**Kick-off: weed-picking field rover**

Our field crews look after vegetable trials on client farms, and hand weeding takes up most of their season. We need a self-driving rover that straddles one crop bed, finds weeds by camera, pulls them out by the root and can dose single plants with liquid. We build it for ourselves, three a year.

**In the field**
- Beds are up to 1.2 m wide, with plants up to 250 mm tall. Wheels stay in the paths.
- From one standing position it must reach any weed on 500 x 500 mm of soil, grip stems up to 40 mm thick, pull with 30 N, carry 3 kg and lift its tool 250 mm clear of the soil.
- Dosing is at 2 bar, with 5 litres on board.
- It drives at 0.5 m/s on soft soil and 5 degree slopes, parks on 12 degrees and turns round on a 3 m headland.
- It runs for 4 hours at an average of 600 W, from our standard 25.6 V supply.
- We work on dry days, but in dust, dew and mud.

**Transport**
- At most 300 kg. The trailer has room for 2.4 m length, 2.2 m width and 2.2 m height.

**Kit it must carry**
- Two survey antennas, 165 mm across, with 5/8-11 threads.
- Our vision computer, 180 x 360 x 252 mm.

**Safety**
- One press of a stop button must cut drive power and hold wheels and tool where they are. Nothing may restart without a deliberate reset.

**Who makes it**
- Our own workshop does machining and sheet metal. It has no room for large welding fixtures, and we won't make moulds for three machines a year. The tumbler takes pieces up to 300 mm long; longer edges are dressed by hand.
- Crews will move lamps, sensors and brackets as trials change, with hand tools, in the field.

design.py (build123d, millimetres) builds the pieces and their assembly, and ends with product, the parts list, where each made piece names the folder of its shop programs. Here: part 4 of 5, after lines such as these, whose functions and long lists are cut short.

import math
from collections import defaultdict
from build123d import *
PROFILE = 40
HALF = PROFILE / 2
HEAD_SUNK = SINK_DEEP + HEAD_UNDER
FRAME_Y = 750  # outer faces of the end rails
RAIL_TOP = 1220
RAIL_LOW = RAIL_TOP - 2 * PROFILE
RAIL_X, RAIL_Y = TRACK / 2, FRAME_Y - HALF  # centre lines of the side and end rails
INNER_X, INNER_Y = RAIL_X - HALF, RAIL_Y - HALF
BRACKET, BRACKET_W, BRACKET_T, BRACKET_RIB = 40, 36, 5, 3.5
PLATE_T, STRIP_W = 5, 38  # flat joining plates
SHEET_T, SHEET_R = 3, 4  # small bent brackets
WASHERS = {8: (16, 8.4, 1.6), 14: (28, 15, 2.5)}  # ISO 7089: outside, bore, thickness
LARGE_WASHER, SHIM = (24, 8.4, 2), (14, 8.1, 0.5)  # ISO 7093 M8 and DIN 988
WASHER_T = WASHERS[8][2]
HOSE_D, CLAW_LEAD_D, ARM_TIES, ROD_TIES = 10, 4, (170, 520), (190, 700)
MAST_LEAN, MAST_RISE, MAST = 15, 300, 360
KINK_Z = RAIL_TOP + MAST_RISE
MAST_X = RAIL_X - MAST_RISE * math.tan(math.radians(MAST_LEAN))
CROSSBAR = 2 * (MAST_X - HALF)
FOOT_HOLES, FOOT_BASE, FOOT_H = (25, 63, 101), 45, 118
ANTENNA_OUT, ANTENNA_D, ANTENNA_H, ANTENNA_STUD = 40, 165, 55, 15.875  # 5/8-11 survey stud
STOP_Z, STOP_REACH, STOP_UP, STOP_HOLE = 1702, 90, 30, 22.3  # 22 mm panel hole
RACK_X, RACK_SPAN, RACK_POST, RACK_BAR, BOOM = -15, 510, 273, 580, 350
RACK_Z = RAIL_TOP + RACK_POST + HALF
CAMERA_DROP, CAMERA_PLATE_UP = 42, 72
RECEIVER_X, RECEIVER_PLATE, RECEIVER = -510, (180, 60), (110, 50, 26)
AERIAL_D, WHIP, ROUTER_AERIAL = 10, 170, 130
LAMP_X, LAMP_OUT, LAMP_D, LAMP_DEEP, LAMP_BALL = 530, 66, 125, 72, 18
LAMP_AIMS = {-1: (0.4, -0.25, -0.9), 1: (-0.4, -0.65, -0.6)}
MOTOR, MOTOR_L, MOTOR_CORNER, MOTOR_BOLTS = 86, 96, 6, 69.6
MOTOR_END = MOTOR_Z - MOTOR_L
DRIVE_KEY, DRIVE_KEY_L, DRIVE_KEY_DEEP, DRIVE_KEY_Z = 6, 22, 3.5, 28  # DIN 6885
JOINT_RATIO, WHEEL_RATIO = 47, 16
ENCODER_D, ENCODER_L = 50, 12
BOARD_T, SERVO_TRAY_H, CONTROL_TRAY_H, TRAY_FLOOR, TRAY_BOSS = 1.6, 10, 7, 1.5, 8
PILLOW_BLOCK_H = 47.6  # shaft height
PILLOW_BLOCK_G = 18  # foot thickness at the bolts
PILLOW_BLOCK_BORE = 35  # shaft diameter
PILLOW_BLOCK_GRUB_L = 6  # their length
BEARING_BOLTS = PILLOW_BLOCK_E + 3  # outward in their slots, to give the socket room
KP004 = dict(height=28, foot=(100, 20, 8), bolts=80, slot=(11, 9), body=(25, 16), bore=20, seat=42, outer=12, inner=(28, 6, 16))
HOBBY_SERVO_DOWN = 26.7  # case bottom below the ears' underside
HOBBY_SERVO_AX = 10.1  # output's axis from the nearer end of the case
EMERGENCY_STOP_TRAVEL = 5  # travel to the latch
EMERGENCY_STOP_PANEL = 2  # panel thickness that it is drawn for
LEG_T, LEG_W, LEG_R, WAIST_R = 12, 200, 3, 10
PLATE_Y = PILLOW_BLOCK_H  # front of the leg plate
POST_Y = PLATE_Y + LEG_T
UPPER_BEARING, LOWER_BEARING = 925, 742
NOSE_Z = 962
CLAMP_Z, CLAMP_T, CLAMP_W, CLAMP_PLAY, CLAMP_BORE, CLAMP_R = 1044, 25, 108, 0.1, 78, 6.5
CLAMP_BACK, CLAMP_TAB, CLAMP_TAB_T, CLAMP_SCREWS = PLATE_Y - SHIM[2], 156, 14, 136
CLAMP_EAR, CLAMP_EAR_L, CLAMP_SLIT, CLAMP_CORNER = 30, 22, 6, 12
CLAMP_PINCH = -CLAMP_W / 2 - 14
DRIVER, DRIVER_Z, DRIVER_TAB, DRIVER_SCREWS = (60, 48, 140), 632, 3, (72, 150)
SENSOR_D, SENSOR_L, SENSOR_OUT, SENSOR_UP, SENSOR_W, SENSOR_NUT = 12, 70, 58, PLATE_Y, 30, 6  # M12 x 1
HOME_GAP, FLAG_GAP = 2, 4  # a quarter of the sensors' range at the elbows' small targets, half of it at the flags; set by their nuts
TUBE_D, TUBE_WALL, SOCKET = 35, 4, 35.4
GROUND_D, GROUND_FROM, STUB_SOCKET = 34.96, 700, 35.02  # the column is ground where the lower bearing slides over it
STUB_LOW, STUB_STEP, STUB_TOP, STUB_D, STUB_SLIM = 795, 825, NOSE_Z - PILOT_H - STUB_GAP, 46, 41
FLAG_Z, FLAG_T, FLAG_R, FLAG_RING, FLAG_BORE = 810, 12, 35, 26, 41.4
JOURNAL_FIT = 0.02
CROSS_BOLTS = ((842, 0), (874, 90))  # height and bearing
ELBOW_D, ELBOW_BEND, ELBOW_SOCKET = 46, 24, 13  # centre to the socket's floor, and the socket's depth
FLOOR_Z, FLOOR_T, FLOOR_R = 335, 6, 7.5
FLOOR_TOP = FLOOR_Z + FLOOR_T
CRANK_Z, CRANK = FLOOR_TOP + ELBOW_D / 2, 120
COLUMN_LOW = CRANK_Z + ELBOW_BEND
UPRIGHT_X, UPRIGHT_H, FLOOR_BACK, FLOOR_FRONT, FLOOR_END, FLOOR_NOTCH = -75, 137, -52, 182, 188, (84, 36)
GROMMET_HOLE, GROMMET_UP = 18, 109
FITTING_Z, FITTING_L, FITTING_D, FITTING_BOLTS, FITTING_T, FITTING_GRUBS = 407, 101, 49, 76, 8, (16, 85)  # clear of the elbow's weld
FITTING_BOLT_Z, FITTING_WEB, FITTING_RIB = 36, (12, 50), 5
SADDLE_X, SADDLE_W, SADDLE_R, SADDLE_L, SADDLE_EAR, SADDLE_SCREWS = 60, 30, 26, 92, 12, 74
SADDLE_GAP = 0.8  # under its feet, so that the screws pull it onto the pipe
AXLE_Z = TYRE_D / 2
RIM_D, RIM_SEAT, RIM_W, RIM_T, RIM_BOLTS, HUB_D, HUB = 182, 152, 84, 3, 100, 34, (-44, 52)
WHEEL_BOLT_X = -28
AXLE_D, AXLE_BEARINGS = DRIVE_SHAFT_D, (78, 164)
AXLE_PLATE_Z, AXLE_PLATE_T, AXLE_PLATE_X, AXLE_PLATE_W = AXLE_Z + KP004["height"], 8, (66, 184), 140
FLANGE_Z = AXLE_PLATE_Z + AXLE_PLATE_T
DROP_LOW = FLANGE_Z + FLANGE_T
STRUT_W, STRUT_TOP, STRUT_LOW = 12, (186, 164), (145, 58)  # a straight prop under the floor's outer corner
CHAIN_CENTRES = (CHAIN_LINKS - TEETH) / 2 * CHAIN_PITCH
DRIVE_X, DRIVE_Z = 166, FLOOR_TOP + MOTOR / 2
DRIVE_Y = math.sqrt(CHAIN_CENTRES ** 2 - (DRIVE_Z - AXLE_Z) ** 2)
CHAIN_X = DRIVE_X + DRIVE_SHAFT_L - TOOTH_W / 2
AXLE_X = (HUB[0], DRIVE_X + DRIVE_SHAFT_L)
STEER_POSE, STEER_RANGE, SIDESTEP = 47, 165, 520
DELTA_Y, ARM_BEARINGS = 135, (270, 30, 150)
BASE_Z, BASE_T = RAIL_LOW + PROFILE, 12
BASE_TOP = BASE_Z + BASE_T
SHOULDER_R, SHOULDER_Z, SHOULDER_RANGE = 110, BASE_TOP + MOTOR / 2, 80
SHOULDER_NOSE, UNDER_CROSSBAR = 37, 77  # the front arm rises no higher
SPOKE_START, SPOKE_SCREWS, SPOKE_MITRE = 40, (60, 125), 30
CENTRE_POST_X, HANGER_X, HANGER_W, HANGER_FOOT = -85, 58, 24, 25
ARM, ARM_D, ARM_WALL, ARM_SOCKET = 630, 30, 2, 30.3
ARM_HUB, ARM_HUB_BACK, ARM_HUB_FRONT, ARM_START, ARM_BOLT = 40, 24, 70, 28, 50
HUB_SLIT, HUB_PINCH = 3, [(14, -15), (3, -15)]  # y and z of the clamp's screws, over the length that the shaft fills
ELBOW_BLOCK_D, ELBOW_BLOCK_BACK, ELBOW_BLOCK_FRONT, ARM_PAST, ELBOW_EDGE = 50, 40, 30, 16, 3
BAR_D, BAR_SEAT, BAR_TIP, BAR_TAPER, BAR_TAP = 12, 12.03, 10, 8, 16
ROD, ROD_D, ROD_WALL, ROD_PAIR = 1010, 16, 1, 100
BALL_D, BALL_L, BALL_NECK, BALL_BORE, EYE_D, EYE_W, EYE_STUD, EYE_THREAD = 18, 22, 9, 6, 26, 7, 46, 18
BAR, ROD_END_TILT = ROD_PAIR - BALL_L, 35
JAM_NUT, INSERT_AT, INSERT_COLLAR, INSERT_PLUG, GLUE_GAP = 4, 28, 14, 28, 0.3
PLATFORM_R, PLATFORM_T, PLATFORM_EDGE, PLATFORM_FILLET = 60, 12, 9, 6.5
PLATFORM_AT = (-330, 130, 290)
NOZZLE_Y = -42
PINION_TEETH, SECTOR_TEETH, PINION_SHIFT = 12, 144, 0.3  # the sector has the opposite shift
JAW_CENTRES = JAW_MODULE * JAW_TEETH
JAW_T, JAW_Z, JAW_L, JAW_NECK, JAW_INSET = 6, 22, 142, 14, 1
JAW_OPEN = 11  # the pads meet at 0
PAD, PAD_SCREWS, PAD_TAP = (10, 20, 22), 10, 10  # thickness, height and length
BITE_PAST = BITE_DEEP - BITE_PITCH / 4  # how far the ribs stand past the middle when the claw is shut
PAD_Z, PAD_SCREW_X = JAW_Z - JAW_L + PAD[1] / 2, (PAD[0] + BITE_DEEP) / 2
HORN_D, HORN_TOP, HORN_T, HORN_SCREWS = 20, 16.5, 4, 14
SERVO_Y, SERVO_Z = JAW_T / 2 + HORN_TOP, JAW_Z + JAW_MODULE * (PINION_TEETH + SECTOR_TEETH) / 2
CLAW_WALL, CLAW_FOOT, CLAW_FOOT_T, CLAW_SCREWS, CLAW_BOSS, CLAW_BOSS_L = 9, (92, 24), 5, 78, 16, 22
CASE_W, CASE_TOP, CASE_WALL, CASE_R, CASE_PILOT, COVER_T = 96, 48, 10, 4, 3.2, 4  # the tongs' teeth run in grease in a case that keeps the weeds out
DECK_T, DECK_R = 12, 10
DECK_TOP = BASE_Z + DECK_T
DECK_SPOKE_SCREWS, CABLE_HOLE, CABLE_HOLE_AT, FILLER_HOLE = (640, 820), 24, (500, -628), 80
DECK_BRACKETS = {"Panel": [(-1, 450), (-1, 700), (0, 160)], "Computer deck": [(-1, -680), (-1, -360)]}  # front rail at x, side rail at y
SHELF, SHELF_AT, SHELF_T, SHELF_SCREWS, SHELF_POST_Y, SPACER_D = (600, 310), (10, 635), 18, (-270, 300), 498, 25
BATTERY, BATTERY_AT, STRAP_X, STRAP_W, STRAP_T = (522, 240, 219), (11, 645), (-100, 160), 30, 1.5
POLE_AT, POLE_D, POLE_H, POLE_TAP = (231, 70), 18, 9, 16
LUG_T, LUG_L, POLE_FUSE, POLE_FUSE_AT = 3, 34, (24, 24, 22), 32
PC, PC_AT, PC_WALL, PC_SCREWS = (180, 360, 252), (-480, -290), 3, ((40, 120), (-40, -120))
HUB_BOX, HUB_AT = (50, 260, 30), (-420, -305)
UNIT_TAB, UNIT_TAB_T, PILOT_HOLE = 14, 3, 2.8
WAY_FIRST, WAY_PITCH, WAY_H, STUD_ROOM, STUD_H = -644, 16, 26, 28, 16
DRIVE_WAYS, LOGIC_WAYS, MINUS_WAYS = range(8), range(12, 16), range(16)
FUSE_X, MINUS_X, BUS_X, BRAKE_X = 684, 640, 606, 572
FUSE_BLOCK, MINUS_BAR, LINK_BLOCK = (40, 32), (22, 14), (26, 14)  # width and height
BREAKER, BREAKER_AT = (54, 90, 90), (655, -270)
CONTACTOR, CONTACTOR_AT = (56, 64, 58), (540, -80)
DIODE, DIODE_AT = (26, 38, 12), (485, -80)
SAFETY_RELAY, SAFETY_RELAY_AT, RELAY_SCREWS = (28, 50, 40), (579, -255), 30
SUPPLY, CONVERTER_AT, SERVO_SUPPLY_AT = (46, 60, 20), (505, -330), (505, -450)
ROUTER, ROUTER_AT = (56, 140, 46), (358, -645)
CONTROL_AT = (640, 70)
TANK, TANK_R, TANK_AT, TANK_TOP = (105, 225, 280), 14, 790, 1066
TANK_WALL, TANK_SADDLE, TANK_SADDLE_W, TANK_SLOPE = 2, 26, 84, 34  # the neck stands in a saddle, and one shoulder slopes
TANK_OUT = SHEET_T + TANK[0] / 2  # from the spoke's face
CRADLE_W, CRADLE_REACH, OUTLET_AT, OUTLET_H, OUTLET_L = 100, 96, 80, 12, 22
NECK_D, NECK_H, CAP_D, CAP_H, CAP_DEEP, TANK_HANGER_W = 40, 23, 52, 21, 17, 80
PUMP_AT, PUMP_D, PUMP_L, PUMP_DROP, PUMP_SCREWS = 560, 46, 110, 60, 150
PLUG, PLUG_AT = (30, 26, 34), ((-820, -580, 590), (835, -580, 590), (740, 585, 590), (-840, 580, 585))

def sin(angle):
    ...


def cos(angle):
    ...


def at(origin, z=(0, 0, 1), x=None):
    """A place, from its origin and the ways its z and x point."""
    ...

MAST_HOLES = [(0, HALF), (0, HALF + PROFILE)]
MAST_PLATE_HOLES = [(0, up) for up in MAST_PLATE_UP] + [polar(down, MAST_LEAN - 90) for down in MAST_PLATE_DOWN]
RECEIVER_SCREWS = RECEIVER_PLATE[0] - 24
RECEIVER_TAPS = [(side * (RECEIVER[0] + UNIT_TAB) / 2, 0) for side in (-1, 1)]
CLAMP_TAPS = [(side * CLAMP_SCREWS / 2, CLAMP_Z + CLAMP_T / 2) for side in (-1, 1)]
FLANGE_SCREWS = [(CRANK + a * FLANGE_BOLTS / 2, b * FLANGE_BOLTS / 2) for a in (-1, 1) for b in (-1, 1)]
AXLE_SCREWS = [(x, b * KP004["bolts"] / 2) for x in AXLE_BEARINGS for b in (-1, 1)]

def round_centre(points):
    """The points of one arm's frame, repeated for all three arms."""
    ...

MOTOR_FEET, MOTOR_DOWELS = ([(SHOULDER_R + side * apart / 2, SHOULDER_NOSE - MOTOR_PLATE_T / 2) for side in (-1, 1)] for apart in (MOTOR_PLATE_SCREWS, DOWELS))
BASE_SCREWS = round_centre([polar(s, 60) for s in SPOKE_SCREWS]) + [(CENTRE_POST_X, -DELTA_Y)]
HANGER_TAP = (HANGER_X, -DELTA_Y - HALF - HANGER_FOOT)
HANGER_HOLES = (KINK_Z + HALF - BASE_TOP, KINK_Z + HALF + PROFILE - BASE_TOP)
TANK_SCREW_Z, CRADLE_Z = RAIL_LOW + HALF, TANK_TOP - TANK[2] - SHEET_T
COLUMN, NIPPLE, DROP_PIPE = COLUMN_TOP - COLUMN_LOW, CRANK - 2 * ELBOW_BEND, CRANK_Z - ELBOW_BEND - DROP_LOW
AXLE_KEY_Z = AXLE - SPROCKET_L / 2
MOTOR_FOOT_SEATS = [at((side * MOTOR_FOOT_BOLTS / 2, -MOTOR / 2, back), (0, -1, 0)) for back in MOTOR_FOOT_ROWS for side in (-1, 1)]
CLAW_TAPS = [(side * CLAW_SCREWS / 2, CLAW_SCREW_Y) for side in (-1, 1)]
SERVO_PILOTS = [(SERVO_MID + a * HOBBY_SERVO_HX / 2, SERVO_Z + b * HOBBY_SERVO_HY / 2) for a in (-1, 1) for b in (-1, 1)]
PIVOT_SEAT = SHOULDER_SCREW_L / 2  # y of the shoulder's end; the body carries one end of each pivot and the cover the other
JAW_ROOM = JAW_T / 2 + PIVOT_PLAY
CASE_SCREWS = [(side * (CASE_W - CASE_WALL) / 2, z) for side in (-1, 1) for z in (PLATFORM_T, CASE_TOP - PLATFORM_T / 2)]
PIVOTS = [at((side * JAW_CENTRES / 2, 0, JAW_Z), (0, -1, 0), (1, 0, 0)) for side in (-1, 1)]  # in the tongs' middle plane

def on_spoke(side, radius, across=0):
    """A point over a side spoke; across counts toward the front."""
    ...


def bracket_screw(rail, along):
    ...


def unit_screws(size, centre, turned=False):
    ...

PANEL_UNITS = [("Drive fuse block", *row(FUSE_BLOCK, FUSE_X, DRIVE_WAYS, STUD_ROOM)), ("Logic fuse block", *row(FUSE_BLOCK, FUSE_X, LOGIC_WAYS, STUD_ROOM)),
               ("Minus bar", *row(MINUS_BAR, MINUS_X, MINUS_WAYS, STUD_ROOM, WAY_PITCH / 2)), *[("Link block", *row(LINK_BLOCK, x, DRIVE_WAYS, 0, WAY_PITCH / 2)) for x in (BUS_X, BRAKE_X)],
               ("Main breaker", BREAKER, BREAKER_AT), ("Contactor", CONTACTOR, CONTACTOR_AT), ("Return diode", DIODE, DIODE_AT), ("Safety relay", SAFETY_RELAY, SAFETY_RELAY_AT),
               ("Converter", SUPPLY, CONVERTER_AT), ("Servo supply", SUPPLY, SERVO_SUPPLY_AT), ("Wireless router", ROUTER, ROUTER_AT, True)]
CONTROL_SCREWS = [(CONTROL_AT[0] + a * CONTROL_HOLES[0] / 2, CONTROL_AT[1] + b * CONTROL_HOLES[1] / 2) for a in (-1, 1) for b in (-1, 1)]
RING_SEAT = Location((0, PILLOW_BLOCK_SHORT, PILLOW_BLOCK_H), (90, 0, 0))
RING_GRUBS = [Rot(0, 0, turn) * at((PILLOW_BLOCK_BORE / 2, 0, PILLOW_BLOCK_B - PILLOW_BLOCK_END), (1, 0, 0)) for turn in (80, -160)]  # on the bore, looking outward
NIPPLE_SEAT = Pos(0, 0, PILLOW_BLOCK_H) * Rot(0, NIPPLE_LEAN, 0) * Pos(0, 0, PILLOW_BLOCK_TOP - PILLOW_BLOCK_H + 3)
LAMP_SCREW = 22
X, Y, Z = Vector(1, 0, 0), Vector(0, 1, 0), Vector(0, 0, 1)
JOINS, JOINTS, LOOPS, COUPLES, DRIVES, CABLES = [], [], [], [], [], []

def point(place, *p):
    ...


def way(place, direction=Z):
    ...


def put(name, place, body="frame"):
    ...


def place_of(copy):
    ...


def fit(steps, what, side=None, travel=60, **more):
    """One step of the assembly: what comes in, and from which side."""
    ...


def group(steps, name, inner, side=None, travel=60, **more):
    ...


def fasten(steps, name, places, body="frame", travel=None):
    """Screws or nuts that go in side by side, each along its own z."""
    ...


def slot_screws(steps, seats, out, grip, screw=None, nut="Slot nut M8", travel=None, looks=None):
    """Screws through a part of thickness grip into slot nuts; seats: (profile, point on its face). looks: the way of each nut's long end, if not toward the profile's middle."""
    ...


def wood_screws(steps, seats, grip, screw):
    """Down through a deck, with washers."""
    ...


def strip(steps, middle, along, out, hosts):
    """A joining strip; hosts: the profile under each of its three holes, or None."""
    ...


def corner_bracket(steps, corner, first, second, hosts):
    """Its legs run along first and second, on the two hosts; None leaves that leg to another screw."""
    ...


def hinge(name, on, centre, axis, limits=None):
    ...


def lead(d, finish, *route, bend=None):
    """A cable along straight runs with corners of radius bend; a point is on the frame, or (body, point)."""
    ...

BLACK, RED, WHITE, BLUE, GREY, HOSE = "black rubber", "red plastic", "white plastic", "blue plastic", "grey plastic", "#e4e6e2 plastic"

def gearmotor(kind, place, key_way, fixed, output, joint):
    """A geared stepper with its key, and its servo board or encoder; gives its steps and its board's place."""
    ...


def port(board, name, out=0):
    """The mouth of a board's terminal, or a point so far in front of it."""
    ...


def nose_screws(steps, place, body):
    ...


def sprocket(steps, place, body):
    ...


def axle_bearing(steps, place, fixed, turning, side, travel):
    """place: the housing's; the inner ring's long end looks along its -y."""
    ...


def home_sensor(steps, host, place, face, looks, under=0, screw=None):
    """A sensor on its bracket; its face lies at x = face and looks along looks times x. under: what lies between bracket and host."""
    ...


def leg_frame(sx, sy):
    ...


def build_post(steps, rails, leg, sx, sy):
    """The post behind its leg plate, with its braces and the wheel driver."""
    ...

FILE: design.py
def build_wheel_unit(n, leg, turned, hand):
    """The steered part of a leg, built on the bench; hand is 1 where the motor lies on +y of the steered frame."""
    steps, weld, body, wheel, pinion = [], [], f"steering {n}", f"wheel {n}", f"sprocket {n}"
    out = way(turned, X)
    parts = [fit(weld, put("Column", turned * Pos(0, 0, COLUMN_LOW), body)),
             fit(weld, put("Pipe elbow", turned * Pos(0, 0, CRANK_Z), body), -Z),
             fit(weld, put("Crank nipple", turned * at((ELBOW_BEND, 0, CRANK_Z), X), body), out),
             fit(weld, put("Pipe elbow", turned * at((CRANK, 0, CRANK_Z), -Z, -X), body), out),
             fit(weld, put("Drop pipe", turned * Pos(CRANK, 0, DROP_LOW), body), -Z),
             fit(weld, put("Floor flange", turned * Pos(CRANK, 0, FLANGE_Z), body), -Z)]
    JOINS.extend([a, b, "weld"] for a, b in zip(parts, parts[1:]))  # MIG fillets at the sockets' mouths
    group(steps, f"crank {n}", weld)
    fitting = turned * Pos(0, 0, FITTING_Z)
    fit(steps, put("Rail fitting", fitting, body), Z, COLUMN)
    fasten(steps, "Set screw M10x10", [fitting * at((TUBE_D / 2 + 10, 0, z), X) for z in FITTING_GRUBS], body)
    fit(steps, put("Right drive bracket" if hand > 0 else "Left drive bracket", turned * Pos(UPRIGHT_X, 0, FLOOR_Z), body), -out, 300)
    bolts = [side * FITTING_BOLTS / 2 for side in (-1, 1)]
    fasten(steps, "Button screw M8x25", [fitting * at((UPRIGHT_X, y, FITTING_BOLT_Z), -X) for y in bolts], body)
    fasten(steps, "Flange nut M8", [fitting * at((UPRIGHT_X + FLOOR_T + FITTING_T, y, FITTING_BOLT_Z), X) for y in bolts], body, 90)
    fit(steps, put("Grommet", turned * at((UPRIGHT_X, hand * DRIVE_Y, FLOOR_Z + GROMMET_UP), X), body), -out, 30)
    fit(steps, put("Pipe saddle", turned * at((SADDLE_X - SADDLE_W / 2, 0, FLOOR_TOP + SADDLE_GAP), X, Y), body), Z)
    fasten(steps, "Button screw M6x16", [turned * at((SADDLE_X, side * SADDLE_SCREWS / 2, FLOOR_Z), -Z) for side in (-1, 1)], body)

    chain = turned * at((CHAIN_X, 0, AXLE_Z), -X, (0, hand * DRIVE_Y, DRIVE_Z - AXLE_Z))
    low_wheel, high_wheel = chain * Rot(0, 0, 90), chain * Pos(CHAIN_CENTRES, 0, 0) * Rot(0, 0, -90)
    nose = turned * at((DRIVE_X, hand * DRIVE_Y, DRIVE_Z), X, Y)
    motor, _, by, gears = gearmotor("Wheel", nose, way(high_wheel, X), body, pinion, wheel)
    bracket = nose * Rot(0, 180, 0)
    fit(motor, put("Motor bracket", bracket, body), out, 100)
    nose_screws(motor, nose, body)
    driving = sprocket(motor, high_wheel, pinion)
    group(steps, f"wheel drive {n}", motor, Z, 160)
    washers = [bracket * seat * Pos(0, 0, FLOOR_T) for seat in MOTOR_FOOT_SEATS]
    fit(steps, [put("Large washer M8", seat, body) for seat in washers], -Z, 30)
    fasten(steps, "Hex bolt M8x25", [seat * Pos(0, 0, LARGE_WASHER[2]) for seat in washers], body)

    low, high = Vector(STRUT_LOW[0], hand * STRUT_LOW[1], FLANGE_Z), Vector(STRUT_TOP[0], hand * STRUT_TOP[1], FLANGE_Z)
    lean = (high - low).normalized()
    fit(steps, put("Strut", turned * at(low, lean.cross(Z), lean) * Pos(0, 0, -STRUT_W / 2), body), -Z)
    fasten(steps, "Button screw M8x22", turned * Pos(high.X, high.Y, FLOOR_TOP), body)
    fit(steps, put("Axle plate", turned * Pos(0, 0, AXLE_PLATE_Z), body), -Z)
    fasten(steps, "Cap screw M8x16", [turned * at((x, y, AXLE_PLATE_Z), -Z) for x, y in FLANGE_SCREWS], body)
    fasten(steps, "Button screw M8x22", turned * at((low.X, low.Y, AXLE_PLATE_Z), -Z), body)

    shaft, key_way = [], way(low_wheel, X)
    axle = at(point(turned, AXLE_X[0], 0, AXLE_Z), out, key_way)
    fit(shaft, put("Axle", axle, wheel))
    for x in AXLE_BEARINGS:  # the sprocket's hub stops on the outer one's inner ring
        axle_bearing(shaft, turned * at((x, 0, AXLE_PLATE_Z), -Z, -Y), body, wheel, out, AXLE_X[1] - x + 30)
    fit(shaft, put("Key 6x22", axle * at((AXLE_D / 2 - DRIVE_KEY_DEEP, 0, AXLE_KEY_Z), X, Z), wheel), key_way, 30)
    driven = sprocket(shaft, low_wheel, wheel)
    group(steps, f"axle {n}", shaft, -Z, 80)
    fasten(steps, "Button screw M8x16", [turned * at((x, y, AXLE_PLATE_Z - KP004["foot"][2]), -Z) for x, y in AXLE_SCREWS], body, 70)
    hub = axle * Pos(0, 0, -AXLE_X[0])
    fit(steps, [put("Wheel rim", hub, wheel), put("Tyre", at(hub.position, out, -Z), wheel)], -out, 140)
    for name, side, clear in (("Hex bolt M6x45", 1, 46), ("Lock nut M6", -1, 14)):
        fit(steps, put(name, hub * at((side * HUB_D / 2, 0, WHEEL_BOLT_X), X * side), wheel), path=[list(key_way * side * clear), list(-out * 60)])
    links = fit(steps, put("Roller chain", chain, body), in_place="wound")  # laid on open and closed with a joining link

    for z in (LOWER_BEARING, UPPER_BEARING):
        shaft_d = GROUND_D
        if z == UPPER_BEARING:
            shaft_d = PILLOW_BLOCK_BORE - JOURNAL_FIT
            stub, flag = [], turned * Pos(0, 0, FLAG_Z)
            fit(stub, put("Steering stub", turned * Pos(0, 0, STUB_LOW), body))
            fit(stub, put("Home flag", flag, body), -Z, 40)
            fasten(stub, "Set screw M6x12", flag * at((0, STUB_SLIM / 2 + 12, FLAG_T / 2), Y), body)
            group(steps, f"stub {n}", stub, Z, 130)
            for height, bearing in CROSS_BOLTS:
                fasten(steps, "Fit bolt M8x60", turned * Rot(0, 0, bearing) * at((STUB_D / 2, 0, height), X), body)
                fasten(steps, "Lock nut M8", turned * Rot(0, 0, bearing) * at((-STUB_D / 2, 0, height), -X), body)
        foot = leg * at((0, PILLOW_BLOCK_H, z), -Y, X)
        fit(steps, [put("Column bearing", foot), put("Column bearing outer ring", foot), put("Column bearing inner ring", foot * RING_SEAT, body)], Z, STUB_TOP - z + 40)
        for seat in RING_GRUBS:
            grub = foot * RING_SEAT * seat * Pos(0, 0, PILLOW_BLOCK_GRUB_L - (PILLOW_BLOCK_BORE - shaft_d) / 2)
            fit(steps, put("Bearing grub screw", grub, body), path=[list(way(grub) * 7), [0, 0, -12], list(way(grub) * 70)])
    JOINS.append([fit(steps, put("Nipple cap", foot * NIPPLE_SEAT), way(foot * NIPPLE_SEAT), 20), f"Column bearing-{2 * n}", "press"])

    hinge(wheel, body, hub.position, out)
    hinge(pinion, body, nose.position, out)
    COUPLES.append({"follows": pinion, "drive": wheel, "between": [driving, driven], "belt": links})
    COUPLES.append({"follows": wheel + " rotor", "drive": pinion, "ratio": WHEEL_RATIO, "between": gears, "unit": True})
    DRIVES.append({"joint": wheel, "by": by, "rated": 25, "peak": 45, "speed": 225, "brake": True})
    return steps, nose


def build_leg(steps, rails, n, sx, sy):
    leg = leg_frame(sx, sy)
    pose, hand, body, front = sx * sy * STEER_POSE, -sx * sy, f"steering {n}", Y * sy
    turned = Pos(leg.position) * Rot(0, 0, (0 if sx > 0 else 180) + pose)
    hinge(body, "frame", point(leg, 0, 0, UPPER_BEARING), Z, [-STEER_RANGE - pose, STEER_RANGE - pose])
    driver, sensor = build_post(steps, rails, leg, sx, sy)
    unit, nose = build_wheel_unit(n, leg, turned, hand)
    heights = (UPPER_BEARING, LOWER_BEARING)
    group(steps, f"wheel unit {n}", unit, front, 200)
    bolts = [(side * BEARING_BOLTS / 2, z) for side in (-1, 1) for z in heights]
    seats = [leg * at((x, PILLOW_BLOCK_H - PILLOW_BLOCK_G, z), -Y, X) for x, z in bolts]
    fit(steps, [put("Washer M14", seat) for seat in seats], front, 90)
    fasten(steps, "Hex bolt M14x55", [seat * Pos(0, 0, WASHERS[14][2]) for seat in seats], travel=90)
    fasten(steps, "Lock nut M14", [leg * at((x, POST_Y, z), Y, X) for x, z in bolts], travel=50)
    motor, board, by, gears = gearmotor("Joint", leg * at((0, 0, NOSE_Z), -Z, X), way(turned, X), "frame", body, body)
    JOINS.append([fit(motor, put("Gearbox clamp", leg * Pos(0, 0, CLAMP_Z)), -Z, 170), f"Joint gearbox flanges-{n}", "clamp"])
    fasten(motor, "Cap screw M6x30", leg * at((CLAMP_EAR / 2, CLAMP_PINCH, CLAMP_Z + CLAMP_T / 2), X))
    group(steps, f"steering drive {n}", motor, Z, 400)
    fit(steps, [put("Shim ring", leg * at((x, PLATE_Y, z), -Y)) for x, z in CLAMP_TAPS], Z)
    fasten(steps, "Cap screw M8x25", [leg * at((x, CLAMP_BACK - CLAMP_TAB_T, z), -Y) for x, z in CLAMP_TAPS])
    COUPLES.append({"follows": body + " rotor", "drive": body, "ratio": -JOINT_RATIO, "between": gears, "unit": True})
    DRIVES.append({"joint": body, "by": by, "rated": 40, "peak": 70, "speed": 45, "brake": True})

    fit(steps, put("Motor plug", Pos(PLUG_AT[n - 1])), -front)
    return dict(leg=leg, turned=turned, hand=hand, body=body, nose=nose, board=board, driver=driver, sensor=sensor)


def arm_angle(target):
    """The upper arm's angle above level that puts the rods' lower ends at target, which counts from the shoulder."""
    x, y, z = target
    return math.degrees(math.atan2(z, x) + math.acos((x * x + y * y + z * z + ARM ** 2 - ROD ** 2) / (2 * ARM * math.hypot(x, z))))


def claw_at(x, y, z):
    """The shoulders' settings that put the platform at x, y, z."""
    settings = {}
    for n, bearing in enumerate(ARM_BEARINGS, 1):
        shoulder = Pos(0, DELTA_Y, SHOULDER_Z) * Rot(0, 0, bearing) * Pos(SHOULDER_R - PLATFORM_R, 0, 0)
        settings[f"shoulder {n}"] = round(arm_angle(point(shoulder.inverse(), x, y, z)) - arm_angle(point(shoulder.inverse(), *PLATFORM_AT)), 1)
    return settings


def build_rod(name, top, bottom, bolt_way, bodies):
    steps, along = [], (top - bottom).normalized()
    across = bolt_way.cross(along).normalized()
    rod = fit(steps, put("Forearm rod", at(bottom + along * (INSERT_AT + INSERT_COLLAR), along), name))
    for centre, out, body in zip((top, bottom), (along, -along), bodies):
        end, inner = at(centre, out, across), []
        JOINS.append([fit(steps, put("Rod insert", end * at((0, 0, -INSERT_AT), -Z), name), out), rod, "glue"])
        fit(inner, [put("Rod end", end, name), put("Rod end ball", at(centre, bolt_way), body)])
        fasten(inner, "Jam nut M8", end * at((0, 0, JAM_NUT - INSERT_AT), -Z), name, 40)
        group(steps, f"{name} end on {body}", inner, out, 40)
    return steps


def build_claw():
    steps, base = [], Pos(PLATFORM_AT)
    fit(steps, put("Platform", base, "platform"))
    claw, servo, pivots = [], base * at((-JAW_CENTRES / 2, SERVO_Y, SERVO_Z), -Y, -X), [base * pivot for pivot in PIVOTS]
    body = fit(claw, put("Claw body", base, "platform"))
    for pivot in pivots:
        JOINS.append([fit(claw, put("Heat-set insert", pivot * Pos(0, 0, -PIVOT_SEAT), "platform"), -Y, 30), body, "press"])  # melted in with a hot tip
    by = [put("Claw servo", servo, "platform"), put("Claw servo output", servo, "claw pinion")]
    fit(claw, [*by, put("Claw servo lead", servo, "platform")], Y)
    for x, z in SERVO_PILOTS:  # their heads pass beside the lead
        fit(claw, put("Tapping screw 3.5x9.5", base * at((x, SERVO_Y, z), Y), "platform"), path=[[0, 11, 0], [0, 0, math.copysign(1.5, z - SERVO_Z)], [0, 40, 0]])
    fit(claw, put("Servo horn", servo, "claw pinion"), -Y, 20)
    fasten(claw, "Button screw M3x5", servo * Pos(0, 0, HORN_TOP), "claw pinion")
    pinion = fit(claw, put("Claw pinion", servo * Pos(0, 0, HORN_TOP), "claw pinion"), -Y)
    fasten(claw, "Button screw M3x10", [servo * Pos(side * HORN_SCREWS / 2, 0, HORN_TOP + JAW_T) for side in (-1, 1)], "claw pinion")
    jaws, tongs = ("claw", "second tong"), []
    for name, jaw, pivot in zip(("Driven tong", "Follower tong"), jaws, pivots):
        tongs.append(fit(claw, put(name, pivot * Pos(0, 0, -JAW_T / 2), jaw), -Y))
    fit(claw, put("Claw cover", base, "platform"), -Y)
    fasten(claw, "Tong pivot", [pivot * Pos(0, 0, -PIVOT_SEAT) for pivot in pivots], "platform", 50)
    fasten(claw, "Tapping screw 4.2x13", [base * at((x, -JAW_ROOM - COVER_T, z), -Y) for x, z in CASE_SCREWS], "platform")
    group(steps, "claw unit", claw, Z, JAW_L)
    fasten(steps, "Button screw M4x12", [base * Pos(x, y, PLATFORM_T / 2 + CLAW_FOOT_T) for x, y in CLAW_TAPS], "platform")
    for hand, jaw in zip((1, -1), jaws):
        pad = base * at((hand * BITE_PAST, -JAW_T / 2, PAD_Z), -Y, X * hand)
        fit(steps, put("Jaw pad", pad, jaw), -Y)
        fasten(steps, "Button screw M4x12", [pad * at((-PAD_SCREW_X, side * PAD_SCREWS / 2, -JAW_T), -Z) for side in (-1, 1)], jaw)
    fasten(steps, "Nozzle", base * Pos(0, NOZZLE_Y, PLATFORM_T / 2), "platform", 50)
    hinge("claw", "platform", pivots[0].position, Y, [0, JAW_OPEN])
    hinge("second tong", "platform", pivots[1].position, Y)
    hinge("claw pinion", "platform", servo.position, Y)
    COUPLES.append({"follows": "second tong", "drive": "claw", "ratio": -1, "between": tongs[::-1]})
    COUPLES.append({"follows": "claw pinion", "drive": "claw", "ratio": -SECTOR_TEETH / PINION_TEETH, "between": [pinion, tongs[0]]})
    DRIVES.append({"joint": "claw", "by": by, "rated": 11.5, "peak": 17, "speed": 25})  # rated, each pad presses with 41 N while a root pulls with 30
    return steps


def build_delta(steps, rails):
    centre = Pos(0, DELTA_Y, 0)
    bench = []
    base = fit(bench, put("Delta base", centre * Pos(0, 0, BASE_Z)))
    dowels = [put("Dowel 5x20", centre * Pos(x, y, BASE_Z)) for x, y in round_centre(MOTOR_DOWELS)]  # they set each shoulder's axis
    fit(bench, dowels, Z, 30)
    JOINS.extend([dowel, base, "press"] for dowel in dowels)
    group(steps, "delta base with dowels", bench, Z)
    fit(steps, put("Hose grommet", centre * Pos(0, 0, BASE_Z)), -Z, 60)
    spokes = [rails[name + " spoke"] for name in ("right", "rear", "left") for _ in SPOKE_SCREWS]
    slot_screws(steps, [(spoke, point(centre, x, y, BASE_Z)) for spoke, (x, y) in zip(spokes, BASE_SCREWS)], Z, BASE_T)
    arms = []
    for n, (bearing, rail) in enumerate(zip(ARM_BEARINGS, ("front", "right", "left")), 1):
        frame, body = centre * Rot(0, 0, bearing), f"shoulder {n}"
        shoulder, out, across = frame * Pos(SHOULDER_R, 0, SHOULDER_Z), way(frame, X), way(frame, Y)
        foot = Vector(PLATFORM_AT) + out * PLATFORM_R
        angle = arm_angle(point(shoulder.inverse(), *foot))
        arm = shoulder * at((0, 0, 0), (cos(angle), 0, sin(angle)), (sin(angle), 0, -cos(angle)))  # z along the arm, y along the shaft
        hinge(body, "frame", shoulder.position, -across, [round(-SHOULDER_RANGE - angle, 1), round((UNDER_CROSSBAR if rail == "front" else SHOULDER_RANGE) - angle, 1)])
        nose = shoulder * at((0, SHOULDER_NOSE, 0), -Y, X)
        motor, board, by, gears = gearmotor("Joint", nose, way(arm), "frame", body, body)
        fit(motor, put("Motor plate", nose), way(nose))
        nose_screws(motor, nose, "frame")
        limb = []
        tube_copy = fit(limb, put("Upper arm", arm * Pos(0, 0, ARM_START), body))
        JOINS.append([fit(limb, put("Elbow block", arm * Pos(0, 0, ARM), body), way(arm), 80), tube_copy, "glue"])
        fit(limb, put("Elbow bar", arm * at((0, -BAR / 2, ARM), Y), body), across, BAR + 10)
        fasten(limb, "Set screw M6x25", arm * Pos(0, 0, ARM + BAR_D / 2 + 25), body)
        hub = fit(limb, put("Arm hub", arm, body), -way(arm))
        JOINS.extend([[hub, tube_copy, "glue"], [hub, gears[1], "clamp"]])
        fasten(limb, "Cap screw M6x50", arm * at((-ARM_HUB / 2, 0, ARM_BOLT), -X), body)
        fasten(limb, "Lock nut M6", arm * at((ARM_HUB / 2, 0, ARM_BOLT), X), body)
        group(motor, f"upper arm {n}", limb, -across)
        fasten(motor, "Cap screw M6x35", [arm * at((-ARM_HUB / 2, y, z), -X) for y, z in HUB_PINCH], body)
        group(steps, f"shoulder drive {n}", motor, Z, 600)
        fasten(steps, "Button screw M6x22", [frame * at((x, y, BASE_Z), -Z) for x, y in MOTOR_FEET], travel=60)
        COUPLES.append({"follows": body + " rotor", "drive": body, "ratio": JOINT_RATIO, "between": gears, "unit": True})
        DRIVES.append({"joint": body, "by": by, "rated": 40, "peak": 70, "speed": 60, "brake": True})
        reach = RAIL_Y + DELTA_Y if rail == "front" else RAIL_X / cos(SPOKE_MITRE)
        face = SHOULDER_R + ARM + ELBOW_BLOCK_FRONT + 1 + HOME_GAP - (reach - SENSOR_OUT)
        sensor = home_sensor(steps, rails[rail], frame * Pos(reach - SENSOR_OUT, 0, RAIL_TOP), face, -1)
        arms.append(dict(body=body, frame=frame, arm=arm, angle=angle, across=across, foot=foot, board=board, sensor=sensor))

    for n, arm in enumerate(arms, 1):
        for side, letter in ((-1, "a"), (1, "b")):
            name, out = f"rod {n}{letter}", arm["across"] * side
            top, bottom = point(arm["arm"], 0, side * ROD_PAIR / 2, ARM), arm["foot"] + out * (ROD_PAIR / 2)
            group(steps, name + " with ends", build_rod(name, top, bottom, arm["across"], (arm["body"], "platform")), out, 40)
            fasten(steps, "Cap screw M6x35", at(top + out * (BALL_L / 2), out), arm["body"])
            JOINTS.append({"name": name, "type": "ball", "on": arm["body"], "moves": name, "at": list(top), "axis": list(arm["across"]), "range": ROD_RANGE})
            if name == "rod 1a":
                JOINTS.append({"name": "platform", "type": "ball", "on": name, "moves": "platform", "at": list(bottom), "axis": list(arm["across"]), "range": ROD_RANGE})
                group(steps, "platform with claw", build_claw(), -out, 40)
            else:
                LOOPS.append({"between": [name, "platform"], "type": "ball", "at": list(bottom), "axis": list(arm["across"])})
            fasten(steps, "Cap screw M6x35", at(bottom + out * (BALL_L / 2), out), "platform")
    return arms


ROD_RANGE = {"tilt": [-ROD_END_TILT, ROD_END_TILT], "lean": [-ROD_END_TILT, ROD_END_TILT], "turn": [-120, 120]}

def build_masts(steps, rails):
    post = fit(steps, put("Centre post", Pos(CENTRE_POST_X, 0, BASE_TOP)), Z)
    fasten(steps, "Button screw M8x30", at((CENTRE_POST_X, 0, BASE_Z), -Z))
    legs, masts = {}, {}
    for side, rail in ((-1, rails["left"]), (1, rails["right"])):
        foot, lean = Vector(side * RAIL_X, 0, RAIL_TOP), Vector(-side * sin(MAST_LEAN), 0, cos(MAST_LEAN))
        legs[side] = fit(steps, put("Mast leg", at(foot, lean, (side * cos(MAST_LEAN), 0, sin(MAST_LEAN)))), Z)
        for out in (-Y, Y):
            fit(steps, put("Left mast foot" if side * out.Y > 0 else "Right mast foot", at(foot + out * HALF, Z, out)), out)
            slot_screws(steps, [(rail, foot + out * (HALF + FOOT_HOLES[0]))], Z, SHEET_T)
            slot_screws(steps, [(legs[side], foot + out * HALF + lean * (z / lean.Z)) for z in FOOT_HOLES], out, SHEET_T)
    crossbar = fit(steps, put("Crossbar", at((-CROSSBAR / 2, 0, KINK_Z + PROFILE), X, Y)), Z)
    for out in (-Y, Y):
        strip(steps, Vector(CENTRE_POST_X, 0, KINK_Z - HALF) + out * HALF, Z, out, [post, post, crossbar])
    fit(steps, put("Base hanger", at((HANGER_X, -HALF, BASE_TOP), Z, -Y)), -Y)
    slot_screws(steps, [(crossbar, (HANGER_X, -HALF, BASE_TOP + z)) for z in HANGER_HOLES], -Y, SHEET_T)
    fasten(steps, "Button screw M8x14", Pos(HANGER_TAP[0], HANGER_TAP[1] + DELTA_Y, BASE_TOP + SHEET_T))
    for side in (-1, 1):
        kink = Vector(side * MAST_X, 0, KINK_Z)
        masts[side] = fit(steps, put("Mast", at(kink, Z, X * side)), X * side)
        fasten(steps, "Countersunk screw M8x50", [at(kink + X * side * (HALF - HEAD_SUNK) + Z * z, X * side) for _, z in MAST_HOLES])
        for out in (-Y, Y):
            fit(steps, put("Mast plate", at(kink + out * HALF + Y * side * PLATE_T * (side * out.Y > 0), -Y * side, X * side)), out)
            slot_screws(steps, [(masts[side] if z > 0 else legs[side], kink + out * HALF + Vector(side * x, 0, z)) for x, z in MAST_PLATE_HOLES], out, PLATE_T)
        top = at(kink + Z * MAST, Z, X * side)
        fit(steps, put("Antenna plate", top), Z)
        fasten(steps, "Button screw M8x22", top * Pos(0, 0, PLATE_T))
        fit(steps, put("Antenna", top * Pos(ANTENNA_OUT, 0, PLATE_T)), Z)
        fasten(steps, "Antenna bolt", top * at((ANTENNA_OUT, 0, 0), -Z, Y))
    for n, side in enumerate((1, -1), 1):
        bracket, name = at((side * (MAST_X + STOP_REACH), HALF + SHEET_T, STOP_Z), -Y, -X * side), f"stop button {n}"
        button, inner = bracket * at((0, 0, STOP_UP), -X, Z), []
        fit(inner, put("Stop bracket", bracket))
        fit(inner, [put("Stop button body", button), put("Stop button head", button, name)], X * side)
        fit(inner, put("Stop button nut", button * Pos(0, 0, EMERGENCY_STOP_PANEL - SHEET_T)), -X * side, 30)
        fit(inner, put("Stop button contacts", button), -X * side, 30)
        group(steps, f"stop station {n}", inner, Y, 80)
        slot_screws(steps, [(masts[side], (side * MAST_X, HALF, STOP_Z))], Y, SHEET_T)
        JOINTS.append({"name": name, "type": "slide", "on": "frame", "moves": name, "at": list(button.position), "axis": list(-X * side), "range": [0, EMERGENCY_STOP_TRAVEL],
                       "holds_by": [f"Stop button head-{n}", f"Stop button body-{n}"]})
    plate = Pos(RECEIVER_X, 0, KINK_Z + 2 * PROFILE)
    fit(steps, put("Receiver plate", plate), Z)
    slot_screws(steps, [(crossbar, point(plate, side * RECEIVER_SCREWS / 2, 0, 0)) for side in (-1, 1)], Z, PLATE_T)
    fit(steps, [put("Satellite receiver", plate * Pos(0, 0, PLATE_T) * Rot(0, 0, 90)), put("Radio whip", plate * Pos(0, 0, PLATE_T + RECEIVER[2] - 8))], Z)
    fasten(steps, "Button screw M4x8", [plate * Pos(x, y, PLATE_T + UNIT_TAB_T) for x, y in RECEIVER_TAPS], travel=40)


def build_rack(steps, rails):
    posts = {}
    for side in (-1, 1):
        x = RACK_X + side * RACK_SPAN / 2
        posts[side] = fit(steps, put("Rack post", Pos(x, -RAIL_Y, RAIL_TOP)), Z)
        for out in (-Y, Y):
            strip(steps, Vector(x, -RAIL_Y, RAIL_TOP + HALF) + out * HALF, Z, out, [rails["front"], posts[side], posts[side]])
    bar = fit(steps, put("Rack bar", at((RACK_X - RACK_BAR / 2, -RAIL_Y, RACK_Z), X, Y)), Z)
    for side in (-1, 1):
        slant = (Z - X * side).normalized()
        for out in (-Y, Y):
            strip(steps, Vector(RACK_X + side * RACK_SPAN / 2, -RAIL_Y, RACK_Z - PROFILE * math.sqrt(2)) + slant * PROFILE + out * HALF, slant, out, [posts[side], None, bar])
    boom = fit(steps, put("Camera boom", at((RACK_X, -FRAME_Y, RACK_Z), -Y, X)), -Y)
    for out in (Z, -Z):
        strip(steps, Vector(RACK_X, -FRAME_Y - HALF, RACK_Z) + out * HALF, Y, out, [boom, boom, bar])
    end = at((RACK_X, -FRAME_Y - BOOM, RACK_Z), -Y, Z)
    fit(steps, put("Camera plate", end), -Y)
    fasten(steps, "Button screw M8x22", end * Pos(0, 0, PLATE_T))
    corner_bracket(steps, point(end, HALF, 0, 0), Y, Z, (boom, None))
    fasten(steps, "Button screw M8x22", end * Pos(PROFILE, 0, PLATE_T))
    fasten(steps, "Flange nut M8", end * at((PROFILE, 0, -BRACKET_T), -Z), travel=50)
    fit(steps, put("Camera", Pos(point(end, -CAMERA_DROP, 0, PLATE_T))), -Y)
    fasten(steps, "Button screw M6x12", end * at((-CAMERA_DROP, 0, 0), -Z))
    for side, aim in LAMP_AIMS.items():
        foot = at((side * LAMP_X, -FRAME_Y, RAIL_TOP - HALF), -Y, X * side)
        lamp = at(point(foot, 0, 0, LAMP_OUT), aim, Z.cross(Vector(aim)))
        fit(steps, [put("Lamp foot", foot), put("Lamp housing", lamp), put("Lamp lens", lamp)], -Y)
        slot_screws(steps, [(rails["front"], point(foot, LAMP_SCREW, 0, 0))], -Y, PLATE_T)


def build_decks(steps, rails):
    for name, side in (("Panel", 1), ("Computer deck", -1)):
        for rail, along in DECK_BRACKETS[name]:
            corner, inward = (Vector(along, -INNER_Y, BASE_Z), Y) if rail else (Vector(INNER_X, along, BASE_Z), -X)
            corner_bracket(steps, corner, inward, -Z, (None, rails["front" if rail else "right"]))
        fit(steps, put(name, Pos(0, 0, BASE_Z)), Z, 150)
        wood_screws(steps, [(rails["right spoke" if side > 0 else "left spoke"], (*on_spoke(side, r), BASE_Z)) for r in DECK_SPOKE_SCREWS], DECK_T, "Button screw M8x25")
        holes = [bracket_screw(*b) for b in DECK_BRACKETS[name]]
        fit(steps, [put("Washer M8", Pos(x, y, DECK_TOP)) for x, y in holes], Z, 40)
        fasten(steps, "Button screw M8x30", [Pos(x, y, DECK_TOP + WASHER_T) for x, y in holes])
        fasten(steps, "Flange nut M8", [at((x, y, BASE_Z - BRACKET_T), -Z) for x, y in holes], travel=50)
    for name, size, centre, *turned in PANEL_UNITS:
        place = Pos(*centre, DECK_TOP) * Rot(0, 0, 90 if turned else 0)
        aerials = [place * Pos(0, side * (size[1] / 2 - 2 * AERIAL_D), size[2]) for side in (-1, 1) if size is ROUTER]
        fit(steps, [put(name, place), *[put("Router aerial", aerial) for aerial in aerials]], Z, 110)
        fasten(steps, "Tapping screw 4.2x13", [Pos(x, y, DECK_TOP + UNIT_TAB_T) for x, y in unit_screws(size, centre, *turned)], travel=110)
    fit(steps, put("Control board tray", Pos(*CONTROL_AT, DECK_TOP)), Z)
    fit(steps, put("Control board", Pos(*CONTROL_AT, DECK_TOP + CONTROL_TRAY_H)), Z)
    fasten(steps, "Tapping screw 2.9x19", [Pos(x, y, DECK_TOP + CONTROL_TRAY_H + BOARD_T) for x, y in CONTROL_SCREWS])
    computer = Pos(*PC_AT, DECK_TOP)
    fit(steps, [put(name, computer) for name in ("Computer case", "Computer board", "Computer supply", "Computer cooler")], Z, 300)
    fasten(steps, "Button screw M6x22", [computer * at((x, y, -DECK_T), -Z) for x, y in PC_SCREWS])
    JOINS.append([fit(steps, put("USB hub", Pos(*HUB_AT, DECK_TOP + PC[2])), Z), "Computer case-1", "glue"])  # double-sided foam tape
    fit(steps, put("Shelf spacer", Pos(0, SHELF_POST_Y, BASE_Z)), Z)
    fit(steps, put("Battery shelf", Pos(0, 0, RAIL_TOP)), Z)
    wood_screws(steps, [(rails["rear"], (x, RAIL_Y, RAIL_TOP)) for x in SHELF_SCREWS], SHELF_T, "Button screw M8x30")
    wood_screws(steps, [(rails["rear spoke"], (0, SHELF_POST_Y, BASE_Z))], SHELF_T + PROFILE, "Button screw M8x70")
    battery = fit(steps, put("Battery", Pos(*BATTERY_AT, RAIL_TOP + SHELF_T)), Z, 250)
    for side, name in ((-1, "Pole fuse"), (1, "Cable lug")):
        pole = place_of(battery) * Pos(POLE_AT[0], side * POLE_AT[1], BATTERY[2] + POLE_H)
        fit(steps, put(name, pole), Z)
        fasten(steps, "Cap screw M8x16", pole * Pos(0, 0, LUG_T))
    for x in STRAP_X:
        strap = fit(steps, put("Battery strap", at((x, 0, 0), X, Y)), in_place="tied")
        JOINS.extend([[strap, battery, "tie"], [strap, "Battery shelf-1", "tie"]])


def build_doser(steps, rails):
    spoke, front = rails["left spoke"], (Vector(on_spoke(-1, 0, 1)) - Vector(on_spoke(-1, 0))).normalized()
    face, inner = at((*on_spoke(-1, TANK_AT, HALF), 0), Z, front), []
    fit(inner, put("Tank cradle", face * Pos(0, 0, CRADLE_Z)))
    fit(inner, put("Tank", face * Pos(TANK_OUT, 0, TANK_TOP)), front, 130)
    fit(inner, put("Tank hanger", face * Pos(SHEET_T, 0, TANK_TOP - TANK_SADDLE)), Z)
    fit(inner, put("Tank cap", face * Pos(TANK_OUT, 0, TANK_TOP + NECK_H - CAP_DEEP)), Z)
    group(steps, "tank in its cradle", inner, -Z, 150)
    slot_screws(steps, [(spoke, point(face, 0, side * HALF, TANK_SCREW_Z)) for side in (-1, 1)], front, 2 * SHEET_T, travel=90)
    pump = at((*on_spoke(-1, PUMP_AT), RAIL_LOW), Z, way(place_of(spoke)))
    fit(steps, put("Dosing pump", pump), -Z)
    slot_screws(steps, [(spoke, point(pump, side * PUMP_SCREWS / 2, 0, 0)) for side in (-1, 1)], -Z, SHEET_T)


# ======== Wiring

LANES = dict(thick=(14, 22.5), outer=(23.5, 22.5), upper=(12.5, 31), middle=(18.5, 31), last=(24.5, 31), near=(4.8, 22.5), top=(4.8, 32))  # from the rail's inner face, and over its middle
LOW = DECK_TOP + 10  # leads that lie on a deck or on the delta's base


def lane(name, x=None, y=None):
    """A point of a cable's place inside the ties; "-" or "+" for x or y says which rail it lies on."""
    inset, up = LANES[name]
    on_rail = {"-": -1, "+": 1}
    return Vector(on_rail[x] * (INNER_X - inset) if x in on_rail else x, on_rail[y] * (INNER_Y - inset) if y in on_rail else y, BASE_Z + up)


def over_way(k, x, up=WAY_H, aside=0):
    """A point in line with way k of the distribution blocks."""
    return Vector(x, WAY_FIRST + k * WAY_PITCH + aside, DECK_TOP + up)


def way_terminal(k, x, up=0):
    """Way k's terminal on the minus bar or on a link block, or a point so far over it."""
    return over_way(k, x, MINUS_BAR[1] + 2 + up if x == MINUS_X else LINK_BLOCK[1] - 3 + up, WAY_PITCH / 2)


def feed(k, d, finish, links, *route):
    """A cable from fuse k; its other cores drop to the minus bar and to the link blocks that it passes."""
    lead(d, finish, over_way(k, FUSE_X - FUSE_BLOCK[0] / 2 + 12), *route)
    for x in (MINUS_X, *links):
        lead(2.5, {MINUS_X: BLACK, BUS_X: GREY, BRAKE_X: WHITE}[x], over_way(k, x - 18), over_way(k, x, WAY_H, WAY_PITCH / 2), way_terminal(k, x))


def case_side(size, centre, side, along=0, out=0):
    """A terminal on the -x or +x side of a case on the panel."""
    return Vector(centre[0] + side * (size[0] / 2 + out), centre[1] + along, LOW)


def driver_terminal(leg, z, out=0):
    return point(leg["driver"], DRIVER[0] / 2 - 9, DRIVER[1] + 12 + out, z)


def hub_port(k, out=0):
    return Vector(HUB_AT[0] + HUB_BOX[0] / 2 - 8 + out, HUB_AT[1] + (k - 3) * 30, DECK_TOP + PC[2] + HUB_BOX[2] / 2)


def wire_leg(leg, plug, via):
    """From the wheel driver up to the steering board, and down through the plug and a slack loop to the wheel motor."""
    fixed, turned, body, board, nose = leg["leg"], leg["turned"], leg["body"], leg["board"], leg["nose"]
    lead(6, RED, driver_terminal(leg, 54), driver_terminal(leg, 54, 35), *[point(fixed, *p) for p in ((55, 185, 800), (50, 125, 1050), (120, 125, 1105), (125, 40, 1115))],
         port(board, "feed", 75), port(board, "feed"))
    end, out = leg["sensor"]
    side = math.copysign(LEG_W / 2 + 22, way(fixed, X).dot(out))
    over_tongue = [point(fixed, x, 50, RAIL_TOP + 6) for x in (75, -75) if side > 0]
    lead(4, BLACK, end, end + out * 16, end + out * 16 + Z * 60, point(fixed, side, 45, 1000), point(fixed, side * 0.9, 50, 1150), *over_tongue, port(board, "home", 40), port(board, "home"))
    lead(8, BLACK, driver_terminal(leg, 26), driver_terminal(leg, 26, 32), Vector(plug.X, plug.Y, DRIVER_Z + 14), plug + Z * (PLUG[2] / 2))
    entry = turned * at((UPRIGHT_X, leg["hand"] * DRIVE_Y, FLOOR_Z + GROMMET_UP), X, Z)
    on_motor = lambda x, y, z: point(nose, leg["hand"] * x, y, MOTOR_END + z)
    ends = {"windings": [on_motor(0, MOTOR / 2 + 19, 38), on_motor(0, MOTOR / 2, 65)], "brake": [on_motor(-3, MOTOR / 2 + 13, 10), on_motor(-3, MOTOR / 2, 22)],
            "encoder": [on_motor(2, MOTOR / 2 + 12.5, 8), on_motor(62, MOTOR / 2 + 12.5, 4), on_motor(62, 0, -ENCODER_L / 2), on_motor(ENCODER_D / 2, 0, -ENCODER_L / 2)]}
    for d, finish, up, aside, end in ((7, BLACK, 3, 0, "windings"), (4, RED, -2.8, 1.8, "encoder"), (3, RED, -3, -3, "brake")):
        off = X * up + Y * aside
        start = plug - Z * (PLUG[2] / 2) + off
        lead(d, finish, start, start - Z * 50, *[Vector(p) + off + Z * up for p in via], (body, point(entry, up, -leg["hand"] * aside, -75)), *[(body, p) for p in ends[end]], bend=45)


def wire_power(legs, control):
    """Battery, breaker, contactor and distribution blocks, and their feeds to the legs and the small supplies."""
    breaker = lambda pole, end, out=0, up=0: Vector(BREAKER_AT[0] + pole * 13, BREAKER_AT[1] + end * (BREAKER[1] / 2 - 15 + out), DECK_TOP + BREAKER[2] - 10 + up)
    stud = lambda end, out=0: Vector(CONTACTOR_AT[0] + 4 + out, CONTACTOR_AT[1] + end * 16, DECK_TOP + CONTACTOR[2] + 8)
    for side, finish, name in ((-1, RED, "thick"), (1, BLACK, "outer")):
        pole = point(place_of("Pole fuse-1"), POLE_FUSE[0] / 2, POLE_FUSE_AT, POLE_FUSE[2] / 2) if side < 0 else point(place_of("Cable lug-1"), LUG_L, 0, 6)
        loop = [pole + X * 126, (480, 610, 1320), (320, 640, 1255)] if side < 0 else [pole + X * 60, (335, 680, 1260)]
        lead(9, finish, pole, *loop, lane(name, 380, "+"), lane(name, "+", "+"), lane(name, "+", -60), breaker(side, 1, 75), breaker(side, 1), bend=42)
    lead(9, RED, breaker(-1, -1), breaker(-1, -1, 60), (585, -360, 1285), (600, -200, 1275), stud(-1, 55), stud(-1), bend=30)
    drive_stud, logic_stud, minus_stud = (over_way(ways[-1], x, section[1] + STUD_H, (WAY_PITCH + STUD_ROOM) / 2 + shift) for ways, x, section, shift in
                                          ((DRIVE_WAYS, FUSE_X, FUSE_BLOCK, 0), (LOGIC_WAYS, FUSE_X, FUSE_BLOCK, 0), (MINUS_WAYS, MINUS_X, MINUS_BAR, WAY_PITCH / 2)))
    lead(9, RED, stud(1), stud(1, 70), (712, -140, 1250), (722, -310, 1245), drive_stud + Vector(42, 14, -8), drive_stud + Vector(3, 0, -8), bend=30)
    lead(6, RED, breaker(-1, -1, 0, 8), breaker(-1, -1, 45, 26), logic_stud + Z * 58, logic_stud)
    lead(9, BLACK, breaker(1, -1), breaker(1, -1, 48), minus_stud, bend=30)
    for end in (-1, 1):  # the return diode lies across the contactor
        screw, across = Vector(DIODE_AT[0], DIODE_AT[1] + end * DIODE[1] / 4, DECK_TOP + DIODE[2] + 3), stud(end, -8)
        lead(5, RED, screw, (screw.X, across.Y, across.Z), across)

    for leg, k, (name, side) in zip(legs, (0, 1, 2, 3), (("thick", -1), (None, 1), ("near", 1), ("top", -1))):
        drop = [driver_terminal(leg, 67, 50), driver_terminal(leg, 67)]
        x, y = side * CABLE_HOLE_AT[0], CABLE_HOLE_AT[1]
        if name == "thick":
            run = [over_way(k, 525), lane(name, 485, "-") + Z * 8, lane(name, 420, "-"), lane(name, x + 90, "-"), (x, y, LOW + 45), (x, y, 1050), (-700, -606, 800)]
        elif name is None:
            run = [over_way(k, x), (x, y, 1050), (700, -606, 800)]
        else:
            run = [over_way(k, 515), over_way(k, 515, 100), over_way(k, 720 - 6 * k, 100, 150), lane(name, "+", -290), lane(name, "+", "+"), lane(name, side * 670, "+"),
                   (side * 660, INNER_Y - 45, 1050), (side * 700, INNER_Y - 105, 800)]
        feed(k, 8, RED if side > 0 else BLACK, (BUS_X, BRAKE_X), *run, *drop)

    supply_side = lambda centre, side, out=0: case_side(SUPPLY, centre, side, 0, out)
    feed(7, 5, RED, (), over_way(7, 590), over_way(9, 590), supply_side(SERVO_SUPPLY_AT, 1, 58) - Z * 4, supply_side(SERVO_SUPPLY_AT, 1) - Z * 4)
    feed(13, 5, RED, (), over_way(13, port(control, "supply").X - 4), port(control, "supply", 60), port(control, "supply"))
    feed(14, 5, RED, (), over_way(14, 575), supply_side(CONVERTER_AT, 1, 45) - Z * 4, supply_side(CONVERTER_AT, 1) - Z * 4)
    lead(5, GREY, way_terminal(7, BUS_X), way_terminal(7, BUS_X, 30), over_way(17, 614, 40), port(control, "bus", 60), port(control, "bus"))
    relay = lambda end, up=0: Vector(SAFETY_RELAY_AT[0], SAFETY_RELAY_AT[1] + end * RELAY_SCREWS / 2, DECK_TOP + SAFETY_RELAY[2] + 3 + up)
    feed(15, 5, RED, (), over_way(15, 615), over_way(15, 586, 14), Vector(586, SAFETY_RELAY_AT[1] - SAFETY_RELAY[1] / 2, DECK_TOP + 14))
    lead(5, WHITE, way_terminal(7, BRAKE_X), way_terminal(7, BRAKE_X, 30), relay(-1, 20), relay(-1))
    lead(4, WHITE, relay(1), relay(1, 20), (592, -150, LOW + 8), port(control, "brakes", 140), port(control, "brakes"))
    lead(4, RED, supply_side(SERVO_SUPPLY_AT, -1), supply_side(SERVO_SUPPLY_AT, -1, 24), (458, -10, LOW - 6), (570, 152, LOW - 6), port(control, "servo", 44), port(control, "servo"))
    lead(4, RED, port(control, "coil"), port(control, "coil", 60), port(control, "coil", 110) + Z * 14, case_side(CONTACTOR, CONTACTOR_AT, 1, 0, 25) + Z * 20, case_side(CONTACTOR, CONTACTOR_AT, 1) + Z * 20)
    router_end = Vector(ROUTER_AT[0] + ROUTER[1] / 2, ROUTER_AT[1], DECK_TOP + 30)
    lead(4, BLACK, supply_side(CONVERTER_AT, -1), supply_side(CONVERTER_AT, -1, 34), (448, -580, LOW), router_end + X * 30, router_end)


def wire_delta(arms, control):
    """Feeds and home sensors reach the boards behind the motors; the claw's lead rides on arm 2 and the hose on arm 1."""
    inward = lambda y: [(440, -150 + y, LOW + 4), (340, -80 + y, LOW + 4), (335, 100 + y, LOW + 4), (0, 108 + y, LOW + 4)]  # from the panel, between motor 1 and arm 2
    beside = lambda arm, x, y, z=LOW: point(arm["frame"], x, y, z)
    for k, arm in enumerate(arms):
        start = [over_way(4 + k, 540 + 8 * k), (540 + 8 * k, -225, LOW + 14), (505, -170 + 8 * k, LOW + 8)]
        behind = [*inward(8 * k - 12), beside(arm, 46, 60, LOW + 4), beside(arm, 46, 296), beside(arm, 190, 292, LOW + 4)] if k else inward(-16)[:1]
        feed(4 + k, 6, RED, (BUS_X, BRAKE_X), *start, *behind, port(arm["board"], "feed", 42), port(arm["board"], "feed"))
    for k, arm in enumerate(arms):
        end, out = arm["sensor"]
        side = "+" if k == 1 else "-"
        if k == 0:
            run = [end + out * 25 + X * 60 - Z * 20, (90, -RAIL_Y, RAIL_TOP + 15), lane("last", 130, "-"), lane("last", 470, "-"), (470, -600, LOW - 6), (435, -560, LOW - 6), (435, -190, LOW - 6), (320, -90, LOW - 6), (320, 110, LOW)]
        else:
            x = -30 - 12 * k
            run = [end + out * 25 + Y * 25 - Z * 45, lane("last", side, 625), lane("last", side, "+"), lane("last", x, "+"), (x, 560, LOW)]
            run += [(x - 90, 480, LOW), beside(arm, 40, 300, SHOULDER_Z)] if k == 1 else [(-60, 480, LOW - 4), (-150, 420, LOW), (-150, 250, LOW), (-20, 170, LOW + 14), beside(arm, 36, 60, LOW + 14), beside(arm, 36, 200)]
        lead(4, BLACK, end, end + out * 25, *run, port(arm["board"], "home", 36), port(arm["board"], "home"))

    def along_arm(arm, rod, d):
        """On top of the upper arm, round the elbow, and down the outside of one rod."""
        body, upper, lower = arm["body"], arm["arm"], rod_frame(arm)
        top, side = -(ARM_D + d) / 2 - 0.1, -(ROD_D + d) / 2 - 0.1
        return [*[(body, point(upper, *p)) for p in ((-62, 0, 20), (top, 0, 125), (top, 0, ARM - 55), (-70, -40, ARM - 5), (-20, -105, ARM + 30))],
                (rod, point(lower, side - 30, 0, 70)), (rod, point(lower, side, 0, 135)), (rod, point(lower, side, 0, ROD_TIES[1] + 70))]

    platform, servo = Pos(PLATFORM_AT), place_of("Claw servo-1")
    lead(CLAW_LEAD_D, RED, port(control, "claw"), port(control, "claw", 30), (560, 130, LOW), (330, 125, LOW + 10), (60, 120, LOW + 14), beside(arms[1], 45, 0, SHOULDER_Z + 50),
         *along_arm(arms[1], "rod 2a", CLAW_LEAD_D), *[("platform", point(platform, x, y, SERVO_Z - 45)) for x, y in ((60, -35), (42, 44))],
         *[("platform", point(servo, HOBBY_SERVO_AX + 8, y, 4 - HOBBY_SERVO_DOWN)) for y in (45, 0)])
    pump, outlet = place_of("Dosing pump-1"), place_of("Tank-1") * at((0, OUTLET_AT, OUTLET_H), -X)
    barb = lambda side, out=0: point(pump, side * (PUMP_L / 2 + 15 + out), 0, -PUMP_DROP - 12)
    lead(HOSE_D, HOSE, point(outlet, 0, 0, OUTLET_L), point(outlet, 0, 0, TANK_OUT + HALF), barb(1, 20), barb(1), bend=45)
    lead(HOSE_D, HOSE, barb(-1), barb(-1, 70), (-170, 0, 915), (0, DELTA_Y, 1040), (0, DELTA_Y, SHOULDER_Z + 75), *along_arm(arms[0], "rod 1a", HOSE_D),
         ("platform", point(platform, -10, -70, 230)), ("platform", point(platform, 0, NOZZLE_Y, 130)), ("platform", point(platform, 0, NOZZLE_Y, PLATFORM_T / 2 + 22)), bend=70)
    lead(4, WHITE, port(control, "pump"), port(control, "pump", 35), (590, -5, LOW + 8), (380, 20, LOW + 8), *inward(10)[2:], beside(arms[2], 54, 60, LOW + 14), beside(arms[2], 54, 130, LOW + 14), beside(arms[2], 30, 300),
         (-290, -250, 1100), (-450, -250, 950), point(pump, 0, 70, -PUMP_DROP), point(pump, 0, PUMP_D / 2, -PUMP_DROP), bend=70)
    lead(4, GREY, port(control, "usb"), port(control, "usb", 40), (400, 108, LOW + 18), (0, 118, LOW + 20), beside(arms[2], 46, 60, LOW + 22), beside(arms[2], 46, 130, LOW + 22), beside(arms[2], 24, 300, LOW + 10), hub_port(6, 90), hub_port(6))


def rod_frame(arm):
    """Along rod a of an arm, down from its upper ball, with -x away from its twin."""
    top, bottom = point(arm["arm"], 0, -ROD_PAIR / 2, ARM), arm["foot"] - arm["across"] * (ROD_PAIR / 2)
    along = (bottom - top).normalized()
    return at(top, along, arm["across"] - along * along.dot(arm["across"]))
